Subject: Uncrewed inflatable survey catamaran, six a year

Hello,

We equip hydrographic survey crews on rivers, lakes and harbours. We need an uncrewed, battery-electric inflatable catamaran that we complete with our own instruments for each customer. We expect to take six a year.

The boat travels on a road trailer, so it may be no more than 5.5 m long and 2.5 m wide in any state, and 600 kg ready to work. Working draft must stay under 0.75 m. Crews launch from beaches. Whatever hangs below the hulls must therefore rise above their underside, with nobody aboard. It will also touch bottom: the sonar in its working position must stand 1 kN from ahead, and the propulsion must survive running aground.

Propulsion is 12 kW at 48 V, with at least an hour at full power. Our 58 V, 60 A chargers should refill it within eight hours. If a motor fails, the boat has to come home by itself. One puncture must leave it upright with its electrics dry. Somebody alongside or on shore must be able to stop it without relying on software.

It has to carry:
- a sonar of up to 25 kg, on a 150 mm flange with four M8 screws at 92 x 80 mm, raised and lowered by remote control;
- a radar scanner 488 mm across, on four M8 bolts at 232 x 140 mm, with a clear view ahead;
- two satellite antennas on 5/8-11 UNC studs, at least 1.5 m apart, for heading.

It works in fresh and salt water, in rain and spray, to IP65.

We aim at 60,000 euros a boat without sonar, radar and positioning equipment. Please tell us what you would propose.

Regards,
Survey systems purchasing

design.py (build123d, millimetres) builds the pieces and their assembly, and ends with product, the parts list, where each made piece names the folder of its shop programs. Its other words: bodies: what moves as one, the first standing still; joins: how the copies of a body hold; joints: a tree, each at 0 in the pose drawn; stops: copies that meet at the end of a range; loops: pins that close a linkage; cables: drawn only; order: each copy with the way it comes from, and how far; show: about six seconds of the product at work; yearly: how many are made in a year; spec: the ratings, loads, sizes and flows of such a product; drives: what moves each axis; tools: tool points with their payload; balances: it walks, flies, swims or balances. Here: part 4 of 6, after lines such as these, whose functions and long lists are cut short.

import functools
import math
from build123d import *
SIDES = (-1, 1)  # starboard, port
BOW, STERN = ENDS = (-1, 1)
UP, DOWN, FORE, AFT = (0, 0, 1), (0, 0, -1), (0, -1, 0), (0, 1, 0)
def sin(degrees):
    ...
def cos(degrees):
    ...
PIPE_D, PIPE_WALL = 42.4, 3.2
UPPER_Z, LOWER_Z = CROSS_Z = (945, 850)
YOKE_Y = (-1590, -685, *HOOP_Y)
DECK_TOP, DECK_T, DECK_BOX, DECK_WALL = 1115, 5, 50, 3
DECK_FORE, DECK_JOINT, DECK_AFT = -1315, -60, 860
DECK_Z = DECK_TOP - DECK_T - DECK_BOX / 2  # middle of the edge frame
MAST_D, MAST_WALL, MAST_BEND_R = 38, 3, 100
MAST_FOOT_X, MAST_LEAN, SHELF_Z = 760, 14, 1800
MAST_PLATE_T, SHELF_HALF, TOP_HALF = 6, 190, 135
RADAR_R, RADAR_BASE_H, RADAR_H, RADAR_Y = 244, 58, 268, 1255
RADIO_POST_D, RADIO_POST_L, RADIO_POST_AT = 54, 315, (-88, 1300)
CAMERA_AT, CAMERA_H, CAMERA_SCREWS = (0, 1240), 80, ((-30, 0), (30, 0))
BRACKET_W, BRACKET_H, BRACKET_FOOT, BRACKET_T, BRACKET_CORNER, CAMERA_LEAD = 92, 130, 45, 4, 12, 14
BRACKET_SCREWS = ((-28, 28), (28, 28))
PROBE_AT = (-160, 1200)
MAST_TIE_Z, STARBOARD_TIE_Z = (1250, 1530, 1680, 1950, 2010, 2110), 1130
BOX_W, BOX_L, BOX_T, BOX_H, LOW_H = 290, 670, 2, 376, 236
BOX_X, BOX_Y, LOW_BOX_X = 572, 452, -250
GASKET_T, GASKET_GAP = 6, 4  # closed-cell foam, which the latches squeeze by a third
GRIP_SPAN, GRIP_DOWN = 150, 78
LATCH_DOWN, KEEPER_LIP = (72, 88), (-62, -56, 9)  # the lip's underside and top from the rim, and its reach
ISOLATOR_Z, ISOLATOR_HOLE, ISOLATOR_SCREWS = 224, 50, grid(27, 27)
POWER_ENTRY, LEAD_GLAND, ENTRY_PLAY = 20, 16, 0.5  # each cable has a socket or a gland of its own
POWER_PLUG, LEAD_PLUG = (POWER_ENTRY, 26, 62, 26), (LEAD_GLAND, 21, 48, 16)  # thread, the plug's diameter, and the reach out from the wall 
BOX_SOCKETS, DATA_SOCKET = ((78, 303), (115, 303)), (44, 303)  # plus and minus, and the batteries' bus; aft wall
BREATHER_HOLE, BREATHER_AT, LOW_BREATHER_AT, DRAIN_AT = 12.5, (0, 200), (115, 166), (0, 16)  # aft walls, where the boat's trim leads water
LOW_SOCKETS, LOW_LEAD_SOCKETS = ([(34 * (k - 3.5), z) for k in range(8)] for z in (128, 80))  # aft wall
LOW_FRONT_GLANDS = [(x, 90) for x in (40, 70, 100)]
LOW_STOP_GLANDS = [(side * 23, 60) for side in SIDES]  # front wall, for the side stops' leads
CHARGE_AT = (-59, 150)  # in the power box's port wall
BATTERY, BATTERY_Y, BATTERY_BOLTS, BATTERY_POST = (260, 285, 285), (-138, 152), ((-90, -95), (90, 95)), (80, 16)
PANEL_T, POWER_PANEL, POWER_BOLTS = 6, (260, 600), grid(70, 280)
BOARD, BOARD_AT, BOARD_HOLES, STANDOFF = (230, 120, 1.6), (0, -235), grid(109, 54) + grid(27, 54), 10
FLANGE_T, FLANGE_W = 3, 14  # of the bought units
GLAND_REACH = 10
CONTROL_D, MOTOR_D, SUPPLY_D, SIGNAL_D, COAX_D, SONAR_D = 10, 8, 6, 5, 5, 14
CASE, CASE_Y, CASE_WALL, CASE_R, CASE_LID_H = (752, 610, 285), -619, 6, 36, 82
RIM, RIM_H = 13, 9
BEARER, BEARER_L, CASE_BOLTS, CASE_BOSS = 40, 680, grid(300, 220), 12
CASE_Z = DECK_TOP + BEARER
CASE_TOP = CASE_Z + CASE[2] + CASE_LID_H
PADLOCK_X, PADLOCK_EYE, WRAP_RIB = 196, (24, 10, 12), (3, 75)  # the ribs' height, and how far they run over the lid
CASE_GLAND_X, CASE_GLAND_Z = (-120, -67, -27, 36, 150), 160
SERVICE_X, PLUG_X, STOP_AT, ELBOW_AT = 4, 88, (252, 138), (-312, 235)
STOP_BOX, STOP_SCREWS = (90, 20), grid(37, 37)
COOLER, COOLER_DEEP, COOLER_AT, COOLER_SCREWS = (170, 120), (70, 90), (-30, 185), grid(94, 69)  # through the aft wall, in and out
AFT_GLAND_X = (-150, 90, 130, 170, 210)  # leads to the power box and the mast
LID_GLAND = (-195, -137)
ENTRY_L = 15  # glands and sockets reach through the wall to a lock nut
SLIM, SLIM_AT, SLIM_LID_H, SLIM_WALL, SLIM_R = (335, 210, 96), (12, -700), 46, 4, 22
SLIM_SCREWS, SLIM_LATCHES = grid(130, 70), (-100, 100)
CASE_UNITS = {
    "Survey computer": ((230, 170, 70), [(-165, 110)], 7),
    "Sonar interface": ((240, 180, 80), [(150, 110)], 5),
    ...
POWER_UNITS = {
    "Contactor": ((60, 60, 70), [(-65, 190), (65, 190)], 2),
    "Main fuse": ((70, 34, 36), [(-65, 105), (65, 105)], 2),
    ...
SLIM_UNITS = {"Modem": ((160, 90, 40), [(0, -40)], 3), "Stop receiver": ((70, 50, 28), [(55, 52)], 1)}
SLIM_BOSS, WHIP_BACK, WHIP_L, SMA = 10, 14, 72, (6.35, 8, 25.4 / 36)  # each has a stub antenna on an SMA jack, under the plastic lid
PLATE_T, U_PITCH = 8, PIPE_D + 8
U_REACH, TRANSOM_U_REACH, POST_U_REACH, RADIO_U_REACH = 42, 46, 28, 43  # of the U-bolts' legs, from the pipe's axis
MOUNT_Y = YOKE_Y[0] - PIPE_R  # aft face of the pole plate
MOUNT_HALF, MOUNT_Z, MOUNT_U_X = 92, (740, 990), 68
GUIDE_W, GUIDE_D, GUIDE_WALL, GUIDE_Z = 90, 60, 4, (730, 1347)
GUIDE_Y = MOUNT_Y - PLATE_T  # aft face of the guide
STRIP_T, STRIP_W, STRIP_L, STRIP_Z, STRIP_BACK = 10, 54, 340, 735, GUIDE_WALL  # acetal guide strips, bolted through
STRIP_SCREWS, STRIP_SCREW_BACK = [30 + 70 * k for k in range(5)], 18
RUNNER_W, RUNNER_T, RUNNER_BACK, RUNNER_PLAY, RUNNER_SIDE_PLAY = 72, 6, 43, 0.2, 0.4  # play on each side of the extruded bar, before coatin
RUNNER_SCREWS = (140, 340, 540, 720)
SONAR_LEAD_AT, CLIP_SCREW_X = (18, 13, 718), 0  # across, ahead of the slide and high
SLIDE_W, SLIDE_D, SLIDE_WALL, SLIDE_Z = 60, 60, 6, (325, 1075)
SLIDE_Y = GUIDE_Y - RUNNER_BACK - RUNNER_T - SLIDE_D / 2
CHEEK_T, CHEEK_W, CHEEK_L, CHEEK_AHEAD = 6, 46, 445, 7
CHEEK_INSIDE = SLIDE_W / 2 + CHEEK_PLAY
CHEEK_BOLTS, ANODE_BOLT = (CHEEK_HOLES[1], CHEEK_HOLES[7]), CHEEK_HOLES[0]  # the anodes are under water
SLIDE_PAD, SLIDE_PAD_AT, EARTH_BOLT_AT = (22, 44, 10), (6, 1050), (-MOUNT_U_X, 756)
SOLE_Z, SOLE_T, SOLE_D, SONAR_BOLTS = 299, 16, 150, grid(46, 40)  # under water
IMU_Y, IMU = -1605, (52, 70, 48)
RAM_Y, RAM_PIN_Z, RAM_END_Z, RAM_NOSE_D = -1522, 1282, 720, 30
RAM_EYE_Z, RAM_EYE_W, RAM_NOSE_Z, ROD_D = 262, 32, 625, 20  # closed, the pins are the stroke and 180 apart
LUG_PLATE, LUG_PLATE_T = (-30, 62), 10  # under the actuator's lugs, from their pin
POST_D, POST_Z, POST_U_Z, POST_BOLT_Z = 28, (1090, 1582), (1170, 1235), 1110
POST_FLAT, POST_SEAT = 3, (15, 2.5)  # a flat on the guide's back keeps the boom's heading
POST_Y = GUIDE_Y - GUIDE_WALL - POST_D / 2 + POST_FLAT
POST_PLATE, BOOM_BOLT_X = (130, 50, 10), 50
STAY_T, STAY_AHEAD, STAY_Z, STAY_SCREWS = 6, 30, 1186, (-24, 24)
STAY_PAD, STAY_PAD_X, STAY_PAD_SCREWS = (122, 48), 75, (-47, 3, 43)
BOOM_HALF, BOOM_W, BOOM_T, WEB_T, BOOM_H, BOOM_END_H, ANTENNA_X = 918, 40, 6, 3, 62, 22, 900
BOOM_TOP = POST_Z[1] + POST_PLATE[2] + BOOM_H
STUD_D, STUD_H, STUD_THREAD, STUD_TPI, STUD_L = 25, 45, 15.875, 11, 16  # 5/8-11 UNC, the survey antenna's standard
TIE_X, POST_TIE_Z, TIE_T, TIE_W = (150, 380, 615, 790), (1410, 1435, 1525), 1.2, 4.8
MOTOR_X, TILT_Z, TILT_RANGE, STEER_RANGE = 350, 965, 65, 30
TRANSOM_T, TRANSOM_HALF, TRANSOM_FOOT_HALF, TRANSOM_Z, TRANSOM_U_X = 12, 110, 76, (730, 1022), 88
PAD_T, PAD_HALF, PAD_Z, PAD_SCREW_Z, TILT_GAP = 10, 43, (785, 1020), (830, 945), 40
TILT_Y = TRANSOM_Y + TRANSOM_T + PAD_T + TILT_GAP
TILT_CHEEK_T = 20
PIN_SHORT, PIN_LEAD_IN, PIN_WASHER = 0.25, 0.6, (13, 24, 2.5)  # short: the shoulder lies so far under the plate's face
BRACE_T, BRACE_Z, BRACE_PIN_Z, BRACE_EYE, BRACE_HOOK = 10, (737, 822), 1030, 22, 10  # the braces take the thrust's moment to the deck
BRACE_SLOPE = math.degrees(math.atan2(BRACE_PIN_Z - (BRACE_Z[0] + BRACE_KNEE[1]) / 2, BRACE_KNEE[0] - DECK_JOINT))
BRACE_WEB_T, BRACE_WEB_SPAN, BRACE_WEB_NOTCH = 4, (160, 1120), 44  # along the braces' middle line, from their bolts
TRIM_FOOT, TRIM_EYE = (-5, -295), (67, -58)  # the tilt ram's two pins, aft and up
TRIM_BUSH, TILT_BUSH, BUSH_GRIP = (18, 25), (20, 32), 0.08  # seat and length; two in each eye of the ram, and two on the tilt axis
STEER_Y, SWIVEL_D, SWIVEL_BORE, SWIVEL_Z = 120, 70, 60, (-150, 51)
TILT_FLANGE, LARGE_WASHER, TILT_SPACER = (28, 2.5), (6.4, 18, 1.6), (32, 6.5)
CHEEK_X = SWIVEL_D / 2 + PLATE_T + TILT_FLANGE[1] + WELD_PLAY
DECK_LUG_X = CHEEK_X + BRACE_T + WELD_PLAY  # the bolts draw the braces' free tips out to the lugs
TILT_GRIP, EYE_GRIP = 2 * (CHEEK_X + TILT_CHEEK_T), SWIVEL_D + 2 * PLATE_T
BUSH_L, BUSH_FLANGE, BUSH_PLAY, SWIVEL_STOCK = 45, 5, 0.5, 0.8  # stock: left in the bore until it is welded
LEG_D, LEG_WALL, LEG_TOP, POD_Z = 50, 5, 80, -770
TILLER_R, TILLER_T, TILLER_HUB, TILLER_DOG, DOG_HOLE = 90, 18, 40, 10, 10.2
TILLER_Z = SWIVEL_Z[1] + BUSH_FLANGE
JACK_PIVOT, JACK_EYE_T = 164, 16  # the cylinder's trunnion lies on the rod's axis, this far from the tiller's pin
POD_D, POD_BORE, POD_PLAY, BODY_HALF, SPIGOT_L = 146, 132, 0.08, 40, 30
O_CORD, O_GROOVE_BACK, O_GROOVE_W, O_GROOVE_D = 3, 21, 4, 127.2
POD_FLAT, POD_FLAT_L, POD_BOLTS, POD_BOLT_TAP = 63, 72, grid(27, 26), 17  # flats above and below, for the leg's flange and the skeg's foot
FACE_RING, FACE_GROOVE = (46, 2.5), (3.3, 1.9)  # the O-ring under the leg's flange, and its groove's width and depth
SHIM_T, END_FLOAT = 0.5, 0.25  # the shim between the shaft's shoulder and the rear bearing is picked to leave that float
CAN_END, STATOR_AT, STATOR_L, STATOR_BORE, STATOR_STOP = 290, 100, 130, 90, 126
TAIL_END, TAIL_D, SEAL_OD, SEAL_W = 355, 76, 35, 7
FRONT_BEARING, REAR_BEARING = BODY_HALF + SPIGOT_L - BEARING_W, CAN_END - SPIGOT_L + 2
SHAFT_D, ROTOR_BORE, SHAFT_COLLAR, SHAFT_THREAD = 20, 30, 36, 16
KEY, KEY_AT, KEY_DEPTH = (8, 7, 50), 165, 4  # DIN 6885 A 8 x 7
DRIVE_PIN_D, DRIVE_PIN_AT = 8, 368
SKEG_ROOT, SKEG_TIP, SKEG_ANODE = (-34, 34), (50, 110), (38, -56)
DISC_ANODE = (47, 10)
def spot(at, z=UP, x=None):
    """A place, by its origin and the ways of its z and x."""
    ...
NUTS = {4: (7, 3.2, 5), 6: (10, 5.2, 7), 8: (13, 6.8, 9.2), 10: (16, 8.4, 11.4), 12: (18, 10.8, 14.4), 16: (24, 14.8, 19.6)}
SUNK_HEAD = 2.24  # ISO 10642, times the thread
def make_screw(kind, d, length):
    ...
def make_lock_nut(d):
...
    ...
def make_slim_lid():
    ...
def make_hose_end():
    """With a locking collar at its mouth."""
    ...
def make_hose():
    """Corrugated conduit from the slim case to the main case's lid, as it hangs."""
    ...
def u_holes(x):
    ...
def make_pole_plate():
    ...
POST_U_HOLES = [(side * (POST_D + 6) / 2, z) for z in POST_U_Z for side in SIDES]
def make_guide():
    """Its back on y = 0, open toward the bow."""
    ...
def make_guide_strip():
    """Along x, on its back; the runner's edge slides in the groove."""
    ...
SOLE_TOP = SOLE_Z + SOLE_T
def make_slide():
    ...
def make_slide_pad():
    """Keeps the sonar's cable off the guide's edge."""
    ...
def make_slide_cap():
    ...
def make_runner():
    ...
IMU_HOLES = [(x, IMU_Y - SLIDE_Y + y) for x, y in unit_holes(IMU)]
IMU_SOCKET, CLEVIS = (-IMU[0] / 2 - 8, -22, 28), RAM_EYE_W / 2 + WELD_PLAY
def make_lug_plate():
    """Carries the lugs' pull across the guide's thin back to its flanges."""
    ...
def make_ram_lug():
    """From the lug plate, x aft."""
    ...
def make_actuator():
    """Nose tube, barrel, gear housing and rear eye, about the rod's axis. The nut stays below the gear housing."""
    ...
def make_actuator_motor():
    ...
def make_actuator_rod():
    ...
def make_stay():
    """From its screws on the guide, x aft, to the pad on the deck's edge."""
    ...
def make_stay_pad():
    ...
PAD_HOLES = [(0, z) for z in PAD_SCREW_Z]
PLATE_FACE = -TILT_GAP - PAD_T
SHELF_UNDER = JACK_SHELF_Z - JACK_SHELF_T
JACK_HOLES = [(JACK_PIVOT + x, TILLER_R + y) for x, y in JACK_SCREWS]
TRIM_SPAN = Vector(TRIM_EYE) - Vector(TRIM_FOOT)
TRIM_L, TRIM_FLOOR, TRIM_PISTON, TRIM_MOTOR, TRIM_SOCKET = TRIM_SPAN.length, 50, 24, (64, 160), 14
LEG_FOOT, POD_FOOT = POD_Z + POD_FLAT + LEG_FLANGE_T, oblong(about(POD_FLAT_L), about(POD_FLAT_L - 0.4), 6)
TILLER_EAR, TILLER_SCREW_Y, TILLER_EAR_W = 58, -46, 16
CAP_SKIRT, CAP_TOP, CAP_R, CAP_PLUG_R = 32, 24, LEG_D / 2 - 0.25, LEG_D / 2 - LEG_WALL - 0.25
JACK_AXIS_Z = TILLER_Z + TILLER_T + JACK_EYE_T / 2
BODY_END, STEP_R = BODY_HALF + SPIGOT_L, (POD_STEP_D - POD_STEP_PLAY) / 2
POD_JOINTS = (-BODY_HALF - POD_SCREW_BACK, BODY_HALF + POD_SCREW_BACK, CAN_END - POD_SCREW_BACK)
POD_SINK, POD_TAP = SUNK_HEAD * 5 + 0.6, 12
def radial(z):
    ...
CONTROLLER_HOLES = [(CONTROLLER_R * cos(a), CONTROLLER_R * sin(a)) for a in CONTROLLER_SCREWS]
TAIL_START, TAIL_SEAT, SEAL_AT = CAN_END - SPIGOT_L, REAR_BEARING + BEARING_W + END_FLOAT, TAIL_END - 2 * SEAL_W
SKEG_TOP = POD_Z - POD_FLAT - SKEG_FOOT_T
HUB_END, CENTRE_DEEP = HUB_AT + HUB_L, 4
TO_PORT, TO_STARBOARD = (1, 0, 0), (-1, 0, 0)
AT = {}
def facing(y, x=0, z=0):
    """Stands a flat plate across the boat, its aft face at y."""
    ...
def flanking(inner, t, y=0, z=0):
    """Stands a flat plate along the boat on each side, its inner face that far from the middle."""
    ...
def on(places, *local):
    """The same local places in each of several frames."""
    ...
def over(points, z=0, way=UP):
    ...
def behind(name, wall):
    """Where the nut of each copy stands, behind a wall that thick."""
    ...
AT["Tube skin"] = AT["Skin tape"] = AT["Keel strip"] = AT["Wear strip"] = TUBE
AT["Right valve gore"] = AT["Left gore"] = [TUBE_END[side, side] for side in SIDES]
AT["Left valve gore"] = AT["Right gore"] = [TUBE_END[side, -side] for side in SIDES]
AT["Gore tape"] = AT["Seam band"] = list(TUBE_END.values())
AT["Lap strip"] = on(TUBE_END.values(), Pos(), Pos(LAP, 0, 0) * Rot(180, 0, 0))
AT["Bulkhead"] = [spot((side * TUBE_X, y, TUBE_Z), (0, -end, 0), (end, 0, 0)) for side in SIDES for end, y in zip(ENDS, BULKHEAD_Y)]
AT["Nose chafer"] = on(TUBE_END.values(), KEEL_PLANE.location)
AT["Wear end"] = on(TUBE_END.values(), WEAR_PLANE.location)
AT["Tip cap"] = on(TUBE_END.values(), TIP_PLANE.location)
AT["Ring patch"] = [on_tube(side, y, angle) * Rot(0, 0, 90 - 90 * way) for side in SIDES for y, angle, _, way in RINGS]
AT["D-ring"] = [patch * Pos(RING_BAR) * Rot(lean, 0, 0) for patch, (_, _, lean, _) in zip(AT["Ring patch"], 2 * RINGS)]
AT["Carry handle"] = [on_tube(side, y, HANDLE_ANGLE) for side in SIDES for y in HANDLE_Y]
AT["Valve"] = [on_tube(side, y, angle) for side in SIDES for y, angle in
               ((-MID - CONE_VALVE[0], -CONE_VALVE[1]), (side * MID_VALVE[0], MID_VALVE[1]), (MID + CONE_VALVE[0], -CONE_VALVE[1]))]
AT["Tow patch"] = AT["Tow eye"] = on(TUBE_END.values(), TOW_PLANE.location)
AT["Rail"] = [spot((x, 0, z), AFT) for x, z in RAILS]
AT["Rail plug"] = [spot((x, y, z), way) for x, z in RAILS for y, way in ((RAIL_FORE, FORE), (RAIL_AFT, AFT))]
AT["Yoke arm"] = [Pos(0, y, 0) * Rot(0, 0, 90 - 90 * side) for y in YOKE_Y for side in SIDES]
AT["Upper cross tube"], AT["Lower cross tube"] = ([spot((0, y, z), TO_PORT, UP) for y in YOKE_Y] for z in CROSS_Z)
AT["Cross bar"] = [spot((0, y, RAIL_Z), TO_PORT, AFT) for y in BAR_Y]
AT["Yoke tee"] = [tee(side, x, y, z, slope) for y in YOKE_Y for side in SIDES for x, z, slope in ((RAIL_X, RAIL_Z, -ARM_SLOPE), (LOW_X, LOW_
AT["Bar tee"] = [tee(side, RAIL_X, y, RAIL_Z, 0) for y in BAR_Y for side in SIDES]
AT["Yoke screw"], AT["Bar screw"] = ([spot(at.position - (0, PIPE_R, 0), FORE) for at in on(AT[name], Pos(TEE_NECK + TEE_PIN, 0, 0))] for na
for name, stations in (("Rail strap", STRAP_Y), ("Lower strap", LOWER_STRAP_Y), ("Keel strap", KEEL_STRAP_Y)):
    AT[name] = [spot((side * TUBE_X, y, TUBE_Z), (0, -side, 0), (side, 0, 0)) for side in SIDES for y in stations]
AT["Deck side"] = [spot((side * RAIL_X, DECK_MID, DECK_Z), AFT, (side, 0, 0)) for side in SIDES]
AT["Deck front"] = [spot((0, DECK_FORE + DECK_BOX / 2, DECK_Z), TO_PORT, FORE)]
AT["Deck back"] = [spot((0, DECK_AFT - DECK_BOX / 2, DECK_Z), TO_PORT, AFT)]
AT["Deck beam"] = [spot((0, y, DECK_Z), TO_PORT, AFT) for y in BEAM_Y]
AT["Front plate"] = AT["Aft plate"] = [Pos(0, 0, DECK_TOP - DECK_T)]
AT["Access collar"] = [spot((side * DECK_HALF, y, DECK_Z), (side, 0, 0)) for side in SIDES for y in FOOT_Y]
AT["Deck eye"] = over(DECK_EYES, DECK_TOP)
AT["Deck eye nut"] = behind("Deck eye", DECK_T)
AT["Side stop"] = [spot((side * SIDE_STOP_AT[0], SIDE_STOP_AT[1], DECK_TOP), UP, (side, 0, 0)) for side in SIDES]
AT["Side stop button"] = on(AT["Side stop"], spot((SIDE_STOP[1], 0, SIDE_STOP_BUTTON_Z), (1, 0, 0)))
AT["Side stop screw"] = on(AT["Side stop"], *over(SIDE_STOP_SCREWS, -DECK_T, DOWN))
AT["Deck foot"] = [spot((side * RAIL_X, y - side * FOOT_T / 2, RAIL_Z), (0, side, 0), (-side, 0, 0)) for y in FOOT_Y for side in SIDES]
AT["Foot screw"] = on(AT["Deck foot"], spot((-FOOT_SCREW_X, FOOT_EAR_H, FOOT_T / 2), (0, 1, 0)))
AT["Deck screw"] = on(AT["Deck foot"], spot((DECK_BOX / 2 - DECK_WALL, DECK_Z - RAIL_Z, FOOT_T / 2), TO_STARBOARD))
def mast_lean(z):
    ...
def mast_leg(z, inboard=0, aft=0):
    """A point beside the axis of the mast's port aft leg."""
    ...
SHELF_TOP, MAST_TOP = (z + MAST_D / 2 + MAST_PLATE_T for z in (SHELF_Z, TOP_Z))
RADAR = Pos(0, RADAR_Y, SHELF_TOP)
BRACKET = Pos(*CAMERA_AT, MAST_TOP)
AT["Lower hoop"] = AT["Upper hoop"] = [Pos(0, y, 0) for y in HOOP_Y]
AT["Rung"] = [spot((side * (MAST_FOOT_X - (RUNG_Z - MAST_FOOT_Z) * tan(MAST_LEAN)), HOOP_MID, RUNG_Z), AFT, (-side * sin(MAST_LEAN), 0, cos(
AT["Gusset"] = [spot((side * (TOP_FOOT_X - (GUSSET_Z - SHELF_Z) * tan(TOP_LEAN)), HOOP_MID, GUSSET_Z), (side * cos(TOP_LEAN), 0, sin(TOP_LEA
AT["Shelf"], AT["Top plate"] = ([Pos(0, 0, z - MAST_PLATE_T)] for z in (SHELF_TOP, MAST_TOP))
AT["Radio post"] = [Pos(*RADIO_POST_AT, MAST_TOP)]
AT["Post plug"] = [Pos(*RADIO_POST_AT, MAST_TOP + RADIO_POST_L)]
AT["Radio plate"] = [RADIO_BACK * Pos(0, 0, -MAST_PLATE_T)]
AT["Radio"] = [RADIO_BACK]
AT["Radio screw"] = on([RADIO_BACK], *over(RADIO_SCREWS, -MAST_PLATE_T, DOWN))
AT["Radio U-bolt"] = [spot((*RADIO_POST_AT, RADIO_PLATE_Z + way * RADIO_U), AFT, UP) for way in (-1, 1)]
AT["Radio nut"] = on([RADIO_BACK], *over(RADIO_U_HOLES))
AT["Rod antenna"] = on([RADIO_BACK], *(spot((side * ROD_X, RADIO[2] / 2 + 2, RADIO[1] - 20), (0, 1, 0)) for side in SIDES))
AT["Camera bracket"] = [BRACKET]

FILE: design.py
AT["Camera"] = AT["Camera window"] = [BRACKET * facing(0, 0, CAMERA_H)]
AT["Camera screw"] = on(AT["Camera"], *over(CAMERA_SCREWS, -BRACKET_T, DOWN))
AT["Bracket screw"] = on([BRACKET], *over(BRACKET_SCREWS, BRACKET_T))
AT["Radar base"], AT["Radar dome"], AT["Radar hub"], AT["Radar array"] = ([RADAR * Pos(0, 0, z)] for z in (0, RADAR_BASE_H, SCANNER_Z, SCANNER_Z + HUB_H))
AT["Array screw"] = on(AT["Radar array"], *over(ARRAY_SCREWS, 4))
AT["Grommet"] = [Pos(*at, z - MAST_PLATE_T) for at, z in ((RADAR_LEAD, SHELF_TOP), (TOP_LEAD, MAST_TOP))]
AT["Dome screw"] = on([RADAR], *over(DOME_SCREWS, RADAR_BASE_H - 10, DOWN))
AT["Radar bolt"] = over(SHELF_BOLTS, SHELF_TOP - MAST_PLATE_T, DOWN)
AT["Mast tie"] = [spot(mast_leg(z), (-sin(mast_lean(z)), 0, cos(mast_lean(z))), (-cos(mast_lean(z)), 0, -sin(mast_lean(z)))) for z in MAST_TIE_Z]
AT["Leg tie"] = [spot(mast_leg(STARBOARD_TIE_Z) - (2 * mast_leg(STARBOARD_TIE_Z).X, 0, 0), (sin(MAST_LEAN), 0, cos(MAST_LEAN)), AFT)]
AT["Air probe"] = over([PROBE_AT], SHELF_TOP - MAST_PLATE_T, DOWN)

BATTERY_BOXES = [Pos(side * BOX_X, BOX_Y, DECK_TOP) for side in SIDES]
POWER_BOX = Pos(LOW_BOX_X, BOX_Y, DECK_TOP)
RIMS = [*on(BATTERY_BOXES, Pos(0, 0, BOX_H)), POWER_BOX * Pos(0, 0, LOW_H)]
POWER_DECK = POWER_BOX * Pos(0, 0, BOX_T + PANEL_T)
AT["Battery tray"], AT["Power tray"] = BATTERY_BOXES, [POWER_BOX]
AT["Battery box side"] = on(BATTERY_BOXES, *flanking(TRAY_W / 2, BOX_T))
AT["Power box side"], AT["Charge side"] = ([POWER_BOX * wall] for wall in flanking(TRAY_W / 2, BOX_T))
AT["Lid gasket"] = on(RIMS, Pos(0, 0, GASKET_GAP - GASKET_T))
AT["Lid"] = on(RIMS, Pos(0, 0, GASKET_GAP + BOX_T) * Rot(180, 0, 0))
LATCHES = on(RIMS, *(spot((side * BOX_W / 2, 0, 0), (side, 0, 0), (0, side, 0)) for side in SIDES))
AT["Toggle latch"] = LATCHES[:4] + LATCHES[5:]
AT["Latch keeper"] = AT["Top latch"] = LATCHES[4:5]  # between the two boxes
AT["Latch screw"] = on(LATCHES, *over([(0, -down) for down in LATCH_DOWN], 2))
AT["Latch nut"] = on(LATCHES, *over([(0, -down) for down in LATCH_DOWN], -BOX_T))
AT["Grip"] = [rim * spot((0, end * BOX_L / 2, -grip_down(high, end)), (0, end, 0), TO_PORT) for rim, high in zip(RIMS, (BOX_H, BOX_H, LOW_H)) for end in ENDS]
AT["Grip screw"] = on(AT["Grip"], *over([(side * GRIP_SPAN / 2, 0) for side in SIDES], -BOX_T, DOWN))
AT["Isolator"] = AT["Isolator dial"] = AT["Isolator knob"] = on(BATTERY_BOXES, facing(-BOX_L / 2, 0, ISOLATOR_Z))
AT["Isolator screw"] = on(AT["Isolator"], *over(ISOLATOR_SCREWS, 6))
AT["Isolator nut"] = on(AT["Isolator"], *over(ISOLATOR_SCREWS, -BOX_T))
AT["Charge socket"] = [POWER_BOX * spot((BOX_W / 2, *CHARGE_AT), TO_PORT, AFT)]
AT["Charge screw"], AT["Charge nut"] = (on(AT["Charge socket"], *over(ISOLATOR_SCREWS, z)) for z in (6, -BOX_T))
for name, boxes, places in (("Battery socket", BATTERY_BOXES, BOX_SOCKETS), ("Data socket", BATTERY_BOXES, [DATA_SOCKET]), ("Breather", BATTERY_BOXES, [BREATHER_AT]),
                            ("Power socket", [POWER_BOX], LOW_SOCKETS), ("Lead socket", [POWER_BOX], LOW_LEAD_SOCKETS), ("Breather", [POWER_BOX], [LOW_BREATHER_AT]), ("Drain valve", [POWER_BOX], [DRAIN_AT])):
    AT[name] = AT.get(name, []) + on(boxes, *(spot((x, BOX_L / 2, z), AFT, TO_STARBOARD) for x, z in places))
AT["Lead gland"] = on([POWER_BOX], *(facing(-BOX_L / 2, x, z) for x, z in LOW_FRONT_GLANDS + LOW_STOP_GLANDS))
AT.update({f"{name} plug": AT[f"{name} socket"] for name in ("Battery", "Data", "Power", "Lead")})
AT.update({f"{name} nut": behind(name, BOX_T) for name in ("Battery socket", "Data socket", "Power socket", "Lead socket", "Lead gland", "Breather", "Drain valve")})
AT["Battery"] = on(BATTERY_BOXES, *(Pos(0, y, BOX_T) for y in BATTERY_Y))
AT["Terminal fuse"] = on(AT["Battery"], Pos(PLUS_POST))
AT["Battery bolt"] = over(DECK_BATTERY_HOLES, DECK_TOP - DECK_T, DOWN)
AT["Power panel"] = [POWER_BOX * Pos(0, 0, BOX_T)]
AT["Power screw"] = on([POWER_DECK], *over(panel_holes(POWER_UNITS), FLANGE_T))
AT["Power box bolt"] = over(DECK_POWER_HOLES, DECK_TOP - DECK_T, DOWN)
AT["Board post"] = on([POWER_DECK], *over(BOARD_POSTS))
AT["Drive board"] = [POWER_DECK * Pos(*BOARD_AT, STANDOFF)]
AT["Board screw"] = on([POWER_DECK], *over(BOARD_POSTS, STANDOFF + BOARD[2]))

PARTING = Pos(0, CASE_Y, CASE_Z + CASE[2])
CASE_DECK = Pos(0, CASE_Y, CASE_Z + CASE_WALL + CASE_BOSS + PANEL_T)
SLIM_PARTING = Pos(*SLIM_AT, CASE_TOP + SLIM[2])
SLIM_DECK = SLIM_PARTING * Pos(0, 0, SLIM_WALL + SLIM_BOSS - SLIM[2])
for units, deck in ((POWER_UNITS, POWER_DECK), (CASE_UNITS, CASE_DECK), (SLIM_UNITS, SLIM_DECK)):
    AT.update({name: on([deck], *(Pos(x, y, 0) for x, y in places)) for name, (_, places, _) in units.items()})
AT["Bearer"] = [Pos(0, CASE_Y + y, DECK_TOP) for _, y in CASE_BOLTS[::2]]

AT["Case base"] = AT["Case lid"] = [PARTING]
AT["Case clip"] = on([PARTING], *CASE_LATCHES, *CASE_HINGES)
AT["Case panel"] = [CASE_DECK * Pos(0, 0, -PANEL_T)]
AT["Case bolt"] = on([CASE_DECK], *over(CASE_BOLTS))
AT["Case nut"] = over(TREAD_BLANKS, DECK_TOP - DECK_T, DOWN)
AT["Unit screw"] = on([CASE_DECK], *over(panel_holes(CASE_UNITS), FLANGE_T))
AT["Case gland"] = [PARTING * spot(at, -Vector(way)) for at, way, _ in CASE_ENTRIES[:len(CASE_GLAND_X + AFT_GLAND_X)]]
AT["Service socket"] = [PARTING * facing(-CASE[1] / 2, SERVICE_X, CASE_GLAND_Z - CASE[2])]
AT["Padlock guard"] = on([PARTING], *(facing(-CASE[1] / 2 - RIM - PADLOCK_EYE[1], side * PADLOCK_X, way * PADLOCK_EYE[2] / 2) for way in (-1, 1) for side in SIDES))
AT["Heat exchanger"] = [PARTING * spot((COOLER_AT[0], CASE[1] / 2, COOLER_AT[1] - CASE[2]), AFT, TO_STARBOARD)]
AT["Exchanger screw"] = on(AT["Heat exchanger"], *over(COOLER_SCREWS, FLANGE_T))
AT["Exchanger nut"] = behind("Exchanger screw", FLANGE_T + CASE_WALL)
AT["Sonar plug"] = [PARTING * facing(-CASE[1] / 2, PLUG_X, CASE_GLAND_Z - CASE[2])]
AT["Supply plug"] = [PARTING * spot((ELBOW_AT[0], CASE[1] / 2, ELBOW_AT[1] - CASE[2]), AFT, TO_STARBOARD)]
AT["Stop switch"] = [PARTING * facing(-CASE[1] / 2, STOP_AT[0], STOP_AT[1] - CASE[2])]
AT["Stop dial"] = AT["Stop knob"] = on(AT["Stop switch"], Pos(0, 0, STOP_BOX[1] - 6))
AT["Stop screw"] = on(AT["Stop switch"], *over(STOP_SCREWS, STOP_BOX[1]))
AT["Stop nut"] = behind("Stop screw", STOP_BOX[1] + CASE_WALL)
AT["Case gland nut"] = behind("Case gland", CASE_WALL) + behind("Service socket", CASE_WALL)
AT["Socket nut"] = behind("Sonar plug", CASE_WALL) + behind("Supply plug", CASE_WALL)
AT["Slim case base"] = AT["Slim case lid"] = [SLIM_PARTING]
AT["Slim case clip"] = on([SLIM_PARTING], *SLIM_CLIPS, *SLIM_HINGES)
AT["Slim case screw"] = on([SLIM_PARTING], *over(SLIM_SCREWS, SLIM_WALL - SLIM[2]))
AT["Modem screw"] = on([SLIM_DECK], *over(panel_holes(SLIM_UNITS), FLANGE_T))
AT["Modem antenna"], AT["Stop antenna"] = (on(AT[name], Pos(whip_at(size))) for name, (size, _, _) in SLIM_UNITS.items())
AT["Hose end"] = [SLIM_PARTING * spot((-SLIM[0] / 2, HOSE_Y, HOSE_Z - SLIM[2]), TO_STARBOARD), PARTING * Pos(*LID_GLAND, CASE_LID_H)]
AT["Hose nut"] = [behind("Hose end", wall)[k] for k, wall in enumerate((SLIM_WALL, CASE_WALL))]
AT["Hose"] = [Pos()]

SOLE = Pos(0, SLIDE_Y, SOLE_Z)
AT["Pole plate"] = [facing(MOUNT_Y)]
AT["Pole U-bolt"] = [facing(YOKE_Y[0], side * MOUNT_U_X, z) for z in CROSS_Z for side in SIDES]
AT["Pole nut"] = [facing(GUIDE_Y, x, z) for x, z in u_holes(MOUNT_U_X)]
AT["Earth bolt"] = [facing(GUIDE_Y, *EARTH_BOLT_AT)]
AT["Earth nut"] = behind("Earth bolt", PLATE_T)
AT["Guide"] = [Pos(0, GUIDE_Y, 0)]
AT["Guide strip"] = [spot((side * (GUIDE_W / 2 - GUIDE_WALL), GUIDE_Y - STRIP_BACK, STRIP_Z + STRIP_L / 2), (-side, 0, 0), (0, 0, -side)) for side in SIDES]
AT["Strip screw"] = [spot((side * GUIDE_W / 2, GUIDE_Y - STRIP_BACK - STRIP_SCREW_BACK, STRIP_Z + z), (side, 0, 0)) for side in SIDES for z in STRIP_SCREWS]
AT["Strip washer"] = behind("Strip screw", GUIDE_WALL + STRIP_T)
AT["Strip nut"] = on(AT["Strip washer"], Pos(0, 0, LARGE_WASHER[2]))
AT["Lug plate"] = [facing(GUIDE_Y + LUG_PLATE_T, 0, RAM_PIN_Z)]
AT["Actuator lug"] = flanking(CLEVIS, PLATE_T, GUIDE_Y + LUG_PLATE_T, RAM_PIN_Z)
AT["Actuator"] = AT["Actuator rod"] = [Pos(0, RAM_Y, 0)]
AT["Actuator motor"] = [spot((-30, RAM_Y + 8, 1215), TO_STARBOARD)]
AT["Clevis bolt"], AT["Clevis nut"] = ([spot((side * (CLEVIS + PLATE_T), RAM_Y, z), (side, 0, 0)) for z in (RAM_PIN_Z, RAM_EYE_Z)] for side in SIDES[::-1])
AT["Stay"] = flanking(GUIDE_W / 2, STAY_T, GUIDE_Y - STAY_AHEAD, STAY_Z)
AT["Stay pad"] = [spot((side * STAY_PAD_X, DECK_FORE, DECK_Z), FORE, (side, 0, 0)) for side in SIDES]
AT["Stay screw"] = [spot((side * (GUIDE_W / 2 + STAY_T), GUIDE_Y - STAY_AHEAD, STAY_Z + z), (side, 0, 0)) for side in SIDES for z in STAY_SCREWS]
AT["Stay pad screw"] = [facing(DECK_FORE - STAY_T, x, DECK_Z) for x in STAY_SCREW_X]
AT["Stay nut"], AT["Stay pad nut"] = behind("Stay screw", STAY_T + GUIDE_WALL), behind("Stay pad screw", STAY_T + DECK_WALL)
AT["Slide"] = [Pos(0, SLIDE_Y, 0)]
AT["Slide cap"] = [Pos(0, SLIDE_Y, SLIDE_Z[1])]
AT["Cable clip"] = [Pos(0, SLIDE_Y - SLIDE_D / 2, SONAR_LEAD_AT[2])]
AT["Clip screw"] = on(AT["Cable clip"], facing(-2, CLIP_SCREW_X))
AT["Runner"] = [Pos(0, GUIDE_Y - RUNNER_BACK - RUNNER_T / 2, 0)]
AT["Runner screw"] = [spot((0, GUIDE_Y - RUNNER_BACK, SLIDE_Z[0] + z), AFT) for z in RUNNER_SCREWS]
AT["Sole"] = AT["Sonar"] = [SOLE]
AT["Foot cheek"] = flanking(CHEEK_INSIDE, CHEEK_T, SLIDE_Y - CHEEK_AHEAD, SOLE_TOP)
AT["Cheek bolt"], AT["Cheek nut"] = ([spot((side * (CHEEK_INSIDE + CHEEK_T), SLIDE_Y - CHEEK_AHEAD, SOLE_TOP + z), (side, 0, 0)) for z in CHEEK_BOLTS] for side in SIDES)
AT["Foot anode"] = [spot((side * (CHEEK_INSIDE + CHEEK_T), SLIDE_Y - CHEEK_AHEAD, SOLE_TOP + ANODE_BOLT), (side, 0, 0)) for side in SIDES]
AT["Foot anode bolt"], AT["Foot anode nut"] = ([anode * Pos(0, 0, DISC_ANODE[1])] for anode in AT["Foot anode"])
AT["Slide pad"] = flanking(SLIDE_W / 2, SLIDE_PAD[2], SLIDE_Y + SLIDE_PAD_AT[0], SLIDE_PAD_AT[1])
AT["Slide pad screw"] = [spot((side * (SLIDE_W / 2 + SLIDE_PAD[2]), SLIDE_Y + SLIDE_PAD_AT[0], SLIDE_PAD_AT[1]), (side, 0, 0)) for side in SIDES]
AT["Eye lug"] = flanking(CLEVIS, PLATE_T, RAM_Y, SOLE_Z)
AT["Sonar screw"] = on([SOLE], *over(SONAR_BOLTS, SOLE_T))
AT["Speed probe"] = [SOLE * facing(-55, 76, -55)]
AT["Inertial unit"] = [Pos(0, IMU_Y, SOLE_TOP)]
AT["Inertial screw"] = on([SOLE], *over(IMU_HOLES, SOLE_T + FLANGE_T))
AT["Post"] = [Pos(0, POST_Y, 0)]
AT["Post U-bolt"] = [spot((0, POST_Y, z), AFT, UP) for z in POST_U_Z]
AT["Post nut"] = [spot((x, GUIDE_Y, z), AFT) for x, z in POST_U_HOLES]
AT["Post bolt"] = [facing(POST_Y - POST_D / 2 + POST_SEAT[1], 0, POST_BOLT_Z)]
AT["Post bolt nut"] = [spot((0, GUIDE_Y, POST_BOLT_Z), AFT)]
AT["Post tie"] = [Pos(0, POST_Y, z) * Rot(0, 0, 180) for z in POST_TIE_Z]
AT["Post plate"] = [Pos(0, POST_Y, POST_Z[1])]
AT["Boom"] = [Pos(0, POST_Y, BOOM_TOP - BOOM_T)]
AT["Boom web"] = [facing(POST_Y + y, 0, BOOM_TOP - BOOM_T) for y in (WEB_T - BOOM_W / 2, BOOM_W / 2)]
AT["Boom spacer"], AT["Boom bolt"], AT["Boom nut"] = (over([(side * BOOM_BOLT_X, POST_Y) for side in SIDES], z, way) for z, way in ((BOOM_TOP - BOOM_H, UP), (BOOM_TOP, UP), (POST_Z[1], DOWN)))
STUDS = [(x, POST_Y) for x in (-ANTENNA_X, ANTENNA_X, 0)]
AT["Antenna stud"], AT["Stud screw"] = over(STUDS, BOOM_TOP), over(STUDS, BOOM_TOP - BOOM_T, DOWN)
AT["Survey antenna"] = [Pos(side * ANTENNA_X, POST_Y, BOOM_TOP + STUD_H) * Rot(0, 0, 90 * side) for side in SIDES]
AT["Pilot antenna base"] = AT["Pilot antenna dome"] = [Pos(0, POST_Y, BOOM_TOP + STUD_H)]
TIES = ("Inner tie", "Second tie", "Third tie", "Outer tie")
AT.update({name: [Pos(side * x, POST_Y, BOOM_TOP) for side in SIDES] for name, x in zip(TIES, TIE_X)})


def both_ends(x, *axes):
    """On each axis (aft, up) across the boat, a place that far to each side, facing out."""
    return [spot((side * x, *at), (side, 0, 0)) for at in axes for side in SIDES]


# Both outboards are alike. Each table holds what moves as one, placed about the tilt axis.
TILT = [Pos(side * MOTOR_X, TILT_Y, TILT_Z) for side in SIDES]
STEER = Pos(0, STEER_Y, 0)
POD = STEER * spot((0, 0, POD_Z), AFT, TO_PORT)
JACK = STEER * Pos(0, TILLER_R, JACK_AXIS_Z)
TRIM = spot((0, *TRIM_FOOT), (0, TRIM_SPAN.X, TRIM_SPAN.Y), TO_PORT)
SKEG = STEER * Pos(0, SKEG_ANODE[0], SKEG_TOP + SKEG_ANODE[1])
BRACE_PIN = (DECK_JOINT - TILT_Y, BRACE_PIN_Z - TILT_Z)
BEARINGS = on([POD], Pos(0, 0, FRONT_BEARING), Pos(0, 0, REAR_BEARING))
O_MIDDLE = O_GROOVE_BACK + O_GROOVE_W / 2
TRANSOM = {
    "Transom plate": [facing(PLATE_FACE, 0, -TILT_Z)],
    "Tilt cheek": flanking(CHEEK_X, TILT_CHEEK_T),
    "Thrust brace": flanking(CHEEK_X, BRACE_T, -TILT_Y, -TILT_Z),
    "Brace web": [Pos(0, *BRACE_PIN) * Rot(-BRACE_SLOPE, 0, 0) * Pos(0, 0, -BRACE_WEB_T / 2)],
    "Deck lug": flanking(DECK_LUG_X, PLATE_T, *BRACE_PIN),
    "Brace bolt": [spot((side * (DECK_LUG_X + PLATE_T), *BRACE_PIN), (side, 0, 0)) for side in SIDES],
    "Brace nut": [spot((side * CHEEK_X, *BRACE_PIN), (-side, 0, 0)) for side in SIDES],
    "Thrust pad": [facing(-TILT_GAP, 0, -TILT_Z)],
    "Pad washer": [spot((x, -TILT_GAP, z - TILT_Z), AFT) for x, z in PAD_HOLES],
    "Pad screw": [spot((x, LARGE_WASHER[2] - TILT_GAP, z - TILT_Z), AFT) for x, z in PAD_HOLES],
    "Transom U-bolt": [spot((side * TRANSOM_U_X, YOKE_Y[-1] - TILT_Y, z - TILT_Z), AFT, TO_PORT) for z in CROSS_Z for side in SIDES],
    "Transom nut": [spot((x, PLATE_FACE, z - TILT_Z), AFT) for x, z in u_holes(TRANSOM_U_X)],
    "Tilt pin": [spot((0, *at), TO_PORT) for at in ((0, 0), TRIM_FOOT)],
    "Pin washer": both_ends(TILT_GRIP / 2, (0, 0), TRIM_FOOT),
    "Pin nut": both_ends(TILT_GRIP / 2 + PIN_WASHER[2], (0, 0), TRIM_FOOT),
}
RAM = {"Tilt ram": [TRIM], "Ram foot bush": on([TRIM], *both_ends(CHEEK_X - 1.5 - TRIM_BUSH[1], (0, 0)))}
RAM_ROD = {"Tilt rod": [TRIM], "Ram bush": on([TRIM], *both_ends(SWIVEL_D / 2 - 1.5 - TRIM_BUSH[1], (0, TRIM_L)))}
SWIVEL = {
    "Swivel tube": [STEER],
    "Swivel plate": flanking(SWIVEL_D / 2, PLATE_T),
    "Tilt spacer": [spot((0, 0, 0), TO_PORT)],
    "Tilt bush": both_ends(EYE_GRIP / 2, (0, 0)),
    "Cylinder shelf": [STEER * Pos(0, 0, SHELF_UNDER)],
    "Swivel bush": [STEER * spot((0, 0, z), way) for z, way in zip(SWIVEL_Z, (UP, DOWN))],
    "Steering foot": [JACK],
    "Steering screw": on([STEER], *over(JACK_HOLES, SHELF_UNDER, DOWN)),
    "Eye pin": [spot((0, *TRIM_EYE), TO_PORT)],
    "Eye washer": both_ends(EYE_GRIP / 2, TRIM_EYE),
    "Eye nut": both_ends(EYE_GRIP / 2 + PIN_WASHER[2], TRIM_EYE),
}
CYLINDER, ROD = {"Steering cylinder": [JACK]}, {"Steering rod": [JACK], "Eye bush": [JACK * Pos(0, 0, 0.5 - JACK_EYE_T / 2)]}
LEG = {
    "Leg": [STEER],
    "Pod body": [POD], "Motor can": [POD], "Pod nose": [POD], "Tail cone": [POD], "Stator": [POD],
    "Leg flange": [STEER * Pos(0, 0, POD_Z + POD_FLAT)],
    "Flange O-ring": [STEER * Pos(0, 0, POD_Z + POD_FLAT - FACE_GROOVE[1] / 2)],
    "Flange bolt": on([STEER], *over(POD_BOLTS, LEG_FOOT)),
    "Skeg foot": [STEER * Pos(0, 0, SKEG_TOP)],
    "Skeg": [STEER * spot((-PLATE_T / 2, 0, SKEG_TOP), TO_PORT, AFT)],
    "Skeg bolt": on([STEER], *over(POD_BOLTS, SKEG_TOP, DOWN)),
    "Skeg anode": [SKEG * spot((side * PLATE_T / 2, 0, 0), (side, 0, 0)) for side in SIDES],
    "Anode bolt": [SKEG * spot((PLATE_T / 2 + DISC_ANODE[1], 0, 0), TO_PORT)],
    "Anode nut": [SKEG * spot((-PLATE_T / 2 - DISC_ANODE[1], 0, 0), TO_STARBOARD)],
    "O-ring": on([POD], *(Pos(0, 0, z) for z in (-BODY_HALF - O_MIDDLE, BODY_HALF + O_MIDDLE, CAN_END - O_MIDDLE))),
    "Pod screw": [POD * spot(at + along * (POD_SINK - SUNK_HEAD * 5) / 2, -along) for z in POD_JOINTS for at, along in radial(z)],
    "Motor controller": [POD * spot((0, 0, -BODY_END), DOWN, TO_STARBOARD)],
    "Controller screw": on([POD], *over(CONTROLLER_HOLES, -BODY_END - 5, DOWN)),
    "Bearing outer ring": BEARINGS,
    "Shaft seal": on([POD], Pos(0, 0, SEAL_AT), Pos(0, 0, SEAL_AT + SEAL_W)),
    "Fairing": [STEER * Pos(0, 0, POD_Z)],
    "Leg collar": [STEER * spot((0, 0, SWIVEL_Z[0] - BUSH_FLANGE - 0.2), DOWN)],
    "Tiller": [STEER * Pos(0, 0, TILLER_Z)],
    "Tiller screw": [STEER * spot((TILLER_EAR_W, TILLER_SCREW_Y, TILLER_Z + TILLER_T / 2), TO_PORT)],
    "Tiller set screw": [STEER * spot((TILLER_HUB, 0, TILLER_Z + TILLER_T / 2), TO_PORT)],
    "Tiller pin": [STEER * Pos(0, TILLER_R, TILLER_Z + TILLER_T)],
    "Leg cap": [STEER * Pos(0, 0, LEG_TOP)],
    "Leg gland": [STEER * Pos(0, 0, LEG_TOP + CAP_TOP)],
}
ROTOR = {
    "Propeller shaft": [POD], "Rotor": [POD], "Propeller": [POD],
    "Rotor key": [POD * spot((ROTOR_BORE / 2 - KEY_DEPTH, 0, KEY_AT), TO_PORT, UP)],
    "Bearing inner ring": BEARINGS,
    "Bearing shim": [POD * Pos(0, 0, REAR_BEARING - SHIM_T)],
    "Drive pin": [POD * spot((-SHAFT_D, 0, DRIVE_PIN_AT), TO_PORT)],
    "Propeller washer": [POD * Pos(0, 0, HUB_END)],
    "Propeller nut": [POD * Pos(0, 0, HUB_END + 3)],
    "Anode": [POD * Pos(0, 0, HUB_END + 3 + NUTS[16][2])],
}
for table in (TRANSOM, RAM, RAM_ROD, SWIVEL, CYLINDER, ROD, LEG, ROTOR):
    AT.update({name: on(TILT, *local) for name, local in table.items()})


def placed(name, piece):
    return [at * piece for at in AT[name]]


if __name__ == "__main__":
    assembly = Compound(children=[
        *placed("Tube skin", make_tube_skin()),  # Tube skin
        *placed("Skin tape", make_skin_tape()),  # Skin tape
        *placed("Seam band", make_seam_band()),  # Seam band
        *placed("Right gore", make_gore(1, False)),  # Right gore
        *placed("Left gore", make_gore(-1, False)),  # Left gore
        *placed("Right valve gore", make_gore(1, True)),  # Right valve gore
        *placed("Left valve gore", make_gore(-1, True)),  # Left valve gore
        *placed("Gore tape", make_gore_tape()),  # Gore tape
        *placed("Lap strip", make_lap_strip()),  # Lap strip
        *placed("Bulkhead", make_bulkhead()),  # Bulkhead
        *placed("Keel strip", make_keel_strip()),  # Keel strip
        *placed("Nose chafer", make_nose_chafer()),  # Nose chafer
        *placed("Wear strip", make_wear_strip()),  # Wear strip
        *placed("Wear end", make_wear_end()),  # Wear end
        *placed("Tip cap", make_tip_cap()),  # Tip cap
        *placed("Ring patch", make_ring_patch()),  # Ring patch
        *placed("D-ring", make_d_ring()),  # D-ring
        *placed("Carry handle", make_carry_handle()),  # Carry handle
        *placed("Valve", make_valve()),  # Valve
        *placed("Tow patch", make_tow_patch()),  # Tow patch
        *placed("Tow eye", make_tow_eye()),  # Tow eye
        *placed("Rail", make_rail()),  # Rail
        *placed("Rail plug", make_plug(PIPE_D, PIPE_WALL)),  # Rail plug
        *placed("Yoke arm", make_yoke_arm()),  # Yoke arm
        *placed("Upper cross tube", make_cross_tube(UPPER_Z)),  # Upper cross tube
        *placed("Lower cross tube", make_cross_tube(LOWER_Z)),  # Lower cross tube
        *placed("Cross bar", make_cross_bar()),  # Cross bar
        *placed("Yoke tee", make_tee()),  # Yoke tee
        *placed("Bar tee", make_tee()),  # Bar tee
        *placed("Yoke screw", make_screw("button", 6, 30)),  # Yoke screw
        *placed("Bar screw", make_screw("button", 6, 30)),  # Bar screw
        *placed("Rail strap", make_cam_strap(UPPER_STRAP)),  # Rail strap
        *placed("Lower strap", make_cam_strap(LOWER_STRAP)),  # Lower strap

        *placed("Keel strap", make_cam_strap(KEEL_STRAP)),  # Keel strap
        *placed("Deck side", make_deck_side()),  # Deck side
        *placed("Deck front", make_deck_front()),  # Deck front
        *placed("Deck back", make_deck_back()),  # Deck back
        *placed("Deck beam", make_deck_beam()),  # Deck beam
        *placed("Front plate", make_front_plate()),  # Front plate
        *placed("Aft plate", make_aft_plate()),  # Aft plate
        *placed("Access collar", make_access_collar()),  # Access collar
        *placed("Deck eye", make_deck_eye()),  # Deck eye
        *placed("Deck eye nut", make_lock_nut(6)),  # Deck eye nut
        *placed("Side stop", make_side_stop()),  # Side stop
        *placed("Side stop button", make_side_stop_button()),  # Side stop button
        *placed("Side stop screw", make_screw("cap", 5, 16)),  # Side stop screw
        *placed("Deck foot", make_deck_foot()),  # Deck foot
        *placed("Foot screw", make_screw("cap", 6, 25)),  # Foot screw
        *placed("Deck screw", make_screw("cap", 8, 16)),  # Deck screw
        *placed("Lower hoop", make_lower_hoop()),  # Lower hoop
        *placed("Upper hoop", make_upper_hoop()),  # Upper hoop
        *placed("Rung", make_rung()),  # Rung
        *placed("Gusset", make_gusset()),  # Gusset
        *placed("Shelf", make_shelf()),  # Shelf
        *placed("Top plate", make_top_plate()),  # Top plate
        *placed("Radio plate", make_radio_plate()),  # Radio plate
        *placed("Radio post", make_radio_post()),  # Radio post
        *placed("Post plug", make_plug(RADIO_POST_D, MAST_WALL)),  # Post plug
        *placed("Grommet", make_grommet()),  # Grommet
        *placed("Radio", make_radio()),  # Radio
        *placed("Radio screw", make_screw("cap", 5, 16)),  # Radio screw
        *placed("Radio U-bolt", make_u_bolt(RADIO_POST_D, 6, RADIO_U_REACH)),  # Radio U-bolt
        *placed("Radio nut", make_lock_nut(6)),  # Radio nut
        *placed("Rod antenna", make_rod_antenna()),  # Rod antenna
        *placed("Camera bracket", make_camera_bracket()),  # Camera bracket
        *placed("Camera", make_camera()),  # Camera
        *placed("Camera window", make_camera_window()),  # Camera window
        *placed("Camera screw", make_screw("cap", 5, 12)),  # Camera screw
        *placed("Bracket screw", make_screw("cap", 5, 10)),  # Bracket screw
        *placed("Radar base", make_radar_base()),  # Radar base
        *placed("Radar hub", make_radar_hub()),  # Radar hub
        *placed("Radar array", make_radar_array()),  # Radar array
        *placed("Array screw", make_screw("cap", 5, 12)),  # Array screw
        *placed("Radar dome", make_radar_dome()),  # Radar dome
        *placed("Dome screw", make_screw("cap", 5, 20)),  # Dome screw
        *placed("Radar bolt", make_screw("hex", 8, 20)),  # Radar bolt
        *placed("Air probe", make_air_probe()),  # Air probe
        *placed("Mast tie", make_tie(MAST_D, 30, 9)),  # Mast tie
        *placed("Leg tie", make_tie(MAST_D, 6, 2)),  # Leg tie
        *placed("Battery tray", make_tray(BOX_H)),  # Battery tray
        *placed("Power tray", make_tray(LOW_H)),  # Power tray
        *placed("Battery box side", make_box_side(BOX_H)),  # Battery box side
        *placed("Power box side", make_box_side(LOW_H)),  # Power box side
        *placed("Charge side", make_charge_side()),  # Charge side
        *placed("Lid", make_lid()),  # Lid
        *placed("Lid gasket", make_lid_gasket()),  # Lid gasket
        *placed("Toggle latch", make_toggle_latch()),  # Toggle latch
        *placed("Latch keeper", make_latch_keeper()),  # Latch keeper
        *placed("Top latch", make_top_latch()),  # Top latch
        *placed("Latch screw", make_screw("button", 4, 8)),  # Latch screw
        *placed("Latch nut", make_clinch_nut()),  # Latch nut
        *placed("Isolator nut", make_clinch_nut()),  # Isolator nut
        *placed("Grip", make_grip()),  # Grip
        *placed("Grip screw", make_screw("button", 6, 12)),  # Grip screw
        *placed("Isolator", make_switch_body()),  # Isolator
        *placed("Isolator dial", make_switch_dial()),  # Isolator dial
        *placed("Isolator knob", make_switch_knob()),  # Isolator knob
        *placed("Isolator screw", make_screw("cap", 4, 12)),  # Isolator screw
        *placed("Charge socket", make_charge_socket()),  # Charge socket
        *placed("Charge screw", make_screw("cap", 4, 12)),  # Charge screw
        *placed("Charge nut", make_clinch_nut()),  # Charge nut
        *placed("Battery socket", make_wall_socket(*POWER_PLUG)),  # Battery socket
        *placed("Battery plug", make_cable_plug(*POWER_PLUG)),  # Battery plug
        *placed("Battery socket nut", make_gland_nut(POWER_ENTRY)),  # Battery socket nut
        *placed("Power socket", make_wall_socket(*POWER_PLUG)),  # Power socket
        *placed("Power plug", make_cable_plug(*POWER_PLUG)),  # Power plug
        *placed("Power socket nut", make_gland_nut(POWER_ENTRY)),  # Power socket nut
        *placed("Data socket", make_wall_socket(*LEAD_PLUG)),  # Data socket
        *placed("Data plug", make_cable_plug(*LEAD_PLUG)),  # Data plug
        *placed("Data socket nut", make_gland_nut(LEAD_GLAND)),  # Data socket nut
        *placed("Lead socket", make_wall_socket(*LEAD_PLUG)),  # Lead socket
        *placed("Lead plug", make_cable_plug(*LEAD_PLUG)),  # Lead plug
        *placed("Lead socket nut", make_gland_nut(LEAD_GLAND)),  # Lead socket nut
        *placed("Lead gland", make_gland(LEAD_GLAND, CONTROL_D + 0.2, GLAND_REACH)),  # Lead gland
        *placed("Lead gland nut", make_gland_nut(LEAD_GLAND)),  # Lead gland nut
        *placed("Breather", make_breather()),  # Breather
        *placed("Breather nut", make_gland_nut(12)),  # Breather nut
        *placed("Drain valve", make_drain_valve()),  # Drain valve
        *placed("Drain valve nut", make_gland_nut(12)),  # Drain valve nut
        *placed("Battery", make_battery()),  # Battery
        *placed("Terminal fuse", make_terminal_fuse()),  # Terminal fuse
        *placed("Battery bolt", make_screw("hex", 8, 20)),  # Battery bolt
        *placed("Power panel", make_power_panel()),  # Power panel
        *placed("Power screw", make_screw("cap", 4, 8)),  # Power screw
        *placed("Power box bolt", make_screw("hex", 6, 16)),  # Power box bolt
        *placed("Contactor", make_panel_unit("Contactor")),  # Contactor
        *placed("Main fuse", make_panel_unit("Main fuse")),  # Main fuse
        *placed("Busbar", make_panel_unit("Busbar")),  # Busbar
        *placed("Supply fuse", make_panel_unit("Supply fuse")),  # Supply fuse
        *placed("Charge fuse", make_panel_unit("Charge fuse")),  # Charge fuse
        *placed("Drive converter", make_panel_unit("Drive converter", fins=12)),  # Drive converter
        *placed("Board post", make_board_post()),  # Board post
        *placed("Drive board", make_drive_board()),  # Drive board
        *placed("Board screw", make_screw("cap", 3, 6)),  # Board screw
        *placed("Bearer", make_bearer()),  # Bearer
        *placed("Case base", make_case_base()),  # Case base
        *placed("Case lid", make_case_lid()),  # Case lid
        *placed("Case clip", make_case_clip(RIM, RIM_H)),  # Case clip
        *placed("Padlock guard", make_padlock_guard()),  # Padlock guard
        *placed("Case panel", make_case_panel()),  # Case panel
        *placed("Case bolt", make_screw("hex", 8, 80)),  # Case bolt
        *placed("Case nut", make_lock_nut(8)),  # Case nut
        *placed("Unit screw", make_screw("cap", 4, 8)),  # Unit screw
        *placed("Survey computer", make_panel_unit("Survey computer", fins=14)),  # Survey computer
        *placed("Sonar interface", make_panel_unit("Sonar interface")),  # Sonar interface
        *placed("Satellite receiver", make_panel_unit("Satellite receiver")),  # Satellite receiver
        *placed("Network switch", make_panel_unit("Network switch")),  # Network switch
        *placed("Autopilot", make_panel_unit("Autopilot")),  # Autopilot
        *placed("Converter 24 V", make_panel_unit("Converter 24 V", fins=8)),  # Converter 24 V
        *placed("Converter 12 V", make_panel_unit("Converter 12 V", fins=8)),  # Converter 12 V
        *placed("Fuse block", make_panel_unit("Fuse block")),  # Fuse block
        *placed("Fuse block 24 V", make_panel_unit("Fuse block 24 V")),  # Fuse block 24 V
        *placed("Fuse block 12 V", make_panel_unit("Fuse block 12 V")),  # Fuse block 12 V
        *placed("Terminal block", make_panel_unit("Terminal block")),  # Terminal block
        *placed("Fan", make_fan()),  # Fan
        *placed("Leak sensor", make_panel_unit("Leak sensor")),  # Leak sensor
        *placed("Heat exchanger", make_cooler()),  # Heat exchanger
        *placed("Exchanger screw", make_screw("cap", 4, 16)),  # Exchanger screw
        *placed("Exchanger nut", make_lock_nut(4)),  # Exchanger nut
        *placed("Case gland", make_gland(LEAD_GLAND, CONTROL_D + 0.2, ENTRY_L)),  # Case gland
        *placed("Case gland nut", make_gland_nut(LEAD_GLAND)),  # Case gland nut
        *placed("Socket nut", make_gland_nut(32)),  # Socket nut
        *placed("Service socket", make_service_socket()),  # Service socket
        *placed("Sonar plug", make_red_plug()),  # Sonar plug
        *placed("Supply plug", make_elbow()),  # Supply plug
        *placed("Stop switch", make_switch_body(*STOP_BOX, STOP_SCREWS)),  # Stop switch
        *placed("Stop dial", make_switch_dial()),  # Stop dial
        *placed("Stop knob", make_switch_knob()),  # Stop knob
        *placed("Stop screw", make_screw("cap", 4, 35)),  # Stop screw
        *placed("Stop nut", make_lock_nut(4)),  # Stop nut
        *placed("Slim case base", make_slim_base()),  # Slim case base
        *placed("Slim case lid", make_slim_lid()),  # Slim case lid
        *placed("Slim case clip", make_case_clip(SLIM_RIM, SLIM_RIM_H)),  # Slim case clip
        *placed("Slim case screw", make_screw("button", 6, 16)),  # Slim case screw
        *placed("Modem", make_radio_unit("Modem")),  # Modem
        *placed("Modem antenna", make_whip()),  # Modem antenna
        *placed("Stop receiver", make_radio_unit("Stop receiver")),  # Stop receiver
        *placed("Stop antenna", make_whip()),  # Stop antenna
        *placed("Modem screw", make_screw("cap", 4, 12)),  # Modem screw
        *placed("Hose end", make_hose_end()),  # Hose end
        *placed("Hose nut", make_gland_nut(32)),  # Hose nut
        *placed("Hose", make_hose()),  # Hose
        *placed("Pole plate", make_pole_plate()),  # Pole plate
        *placed("Pole U-bolt", make_u_bolt(PIPE_D, 8, U_REACH)),  # Pole U-bolt
        *placed("Pole nut", make_lock_nut(8)),  # Pole nut
        *placed("Earth bolt", make_screw("hex", 8, 25)),  # Earth bolt
        *placed("Earth nut", make_lock_nut(8)),  # Earth nut
        *placed("Guide", make_guide()),  # Guide
        *placed("Guide strip", make_guide_strip()),  # Guide strip
        *placed("Strip screw", make_screw("button", 6, 25)),  # Strip screw
        *placed("Strip washer", make_ring(*LARGE_WASHER)),  # Strip washer
        *placed("Strip nut", make_lock_nut(6)),  # Strip nut
        *placed("Lug plate", make_lug_plate()),  # Lug plate
        *placed("Actuator lug", make_ram_lug()),  # Actuator lug
        *placed("Actuator", make_actuator()),  # Actuator
        *placed("Actuator motor", make_actuator_motor()),  # Actuator motor
        *placed("Actuator rod", make_actuator_rod()),  # Actuator rod
        *placed("Clevis bolt", make_screw("hex", 10, 65)),  # Clevis bolt
        *placed("Clevis nut", make_lock_nut(10)),  # Clevis nut
        *placed("Stay", make_stay()),  # Stay
        *placed("Stay pad", make_stay_pad()),  # Stay pad
        *placed("Stay screw", make_screw("hex", 6, 20)),  # Stay screw
        *placed("Stay nut", make_lock_nut(6)),  # Stay nut
        *placed("Stay pad screw", make_screw("hex", 6, 20)),  # Stay pad screw
        *placed("Stay pad nut", make_lock_nut(6)),  # Stay pad nut
        *placed("Slide", make_slide()),  # Slide
        *placed("Slide cap", make_slide_cap()),  # Slide cap
        *placed("Slide pad", make_slide_pad()),  # Slide pad
        *placed("Slide pad screw", make_screw("button", 5, 16)),  # Slide pad screw
        *placed("Runner", make_runner()),  # Runner
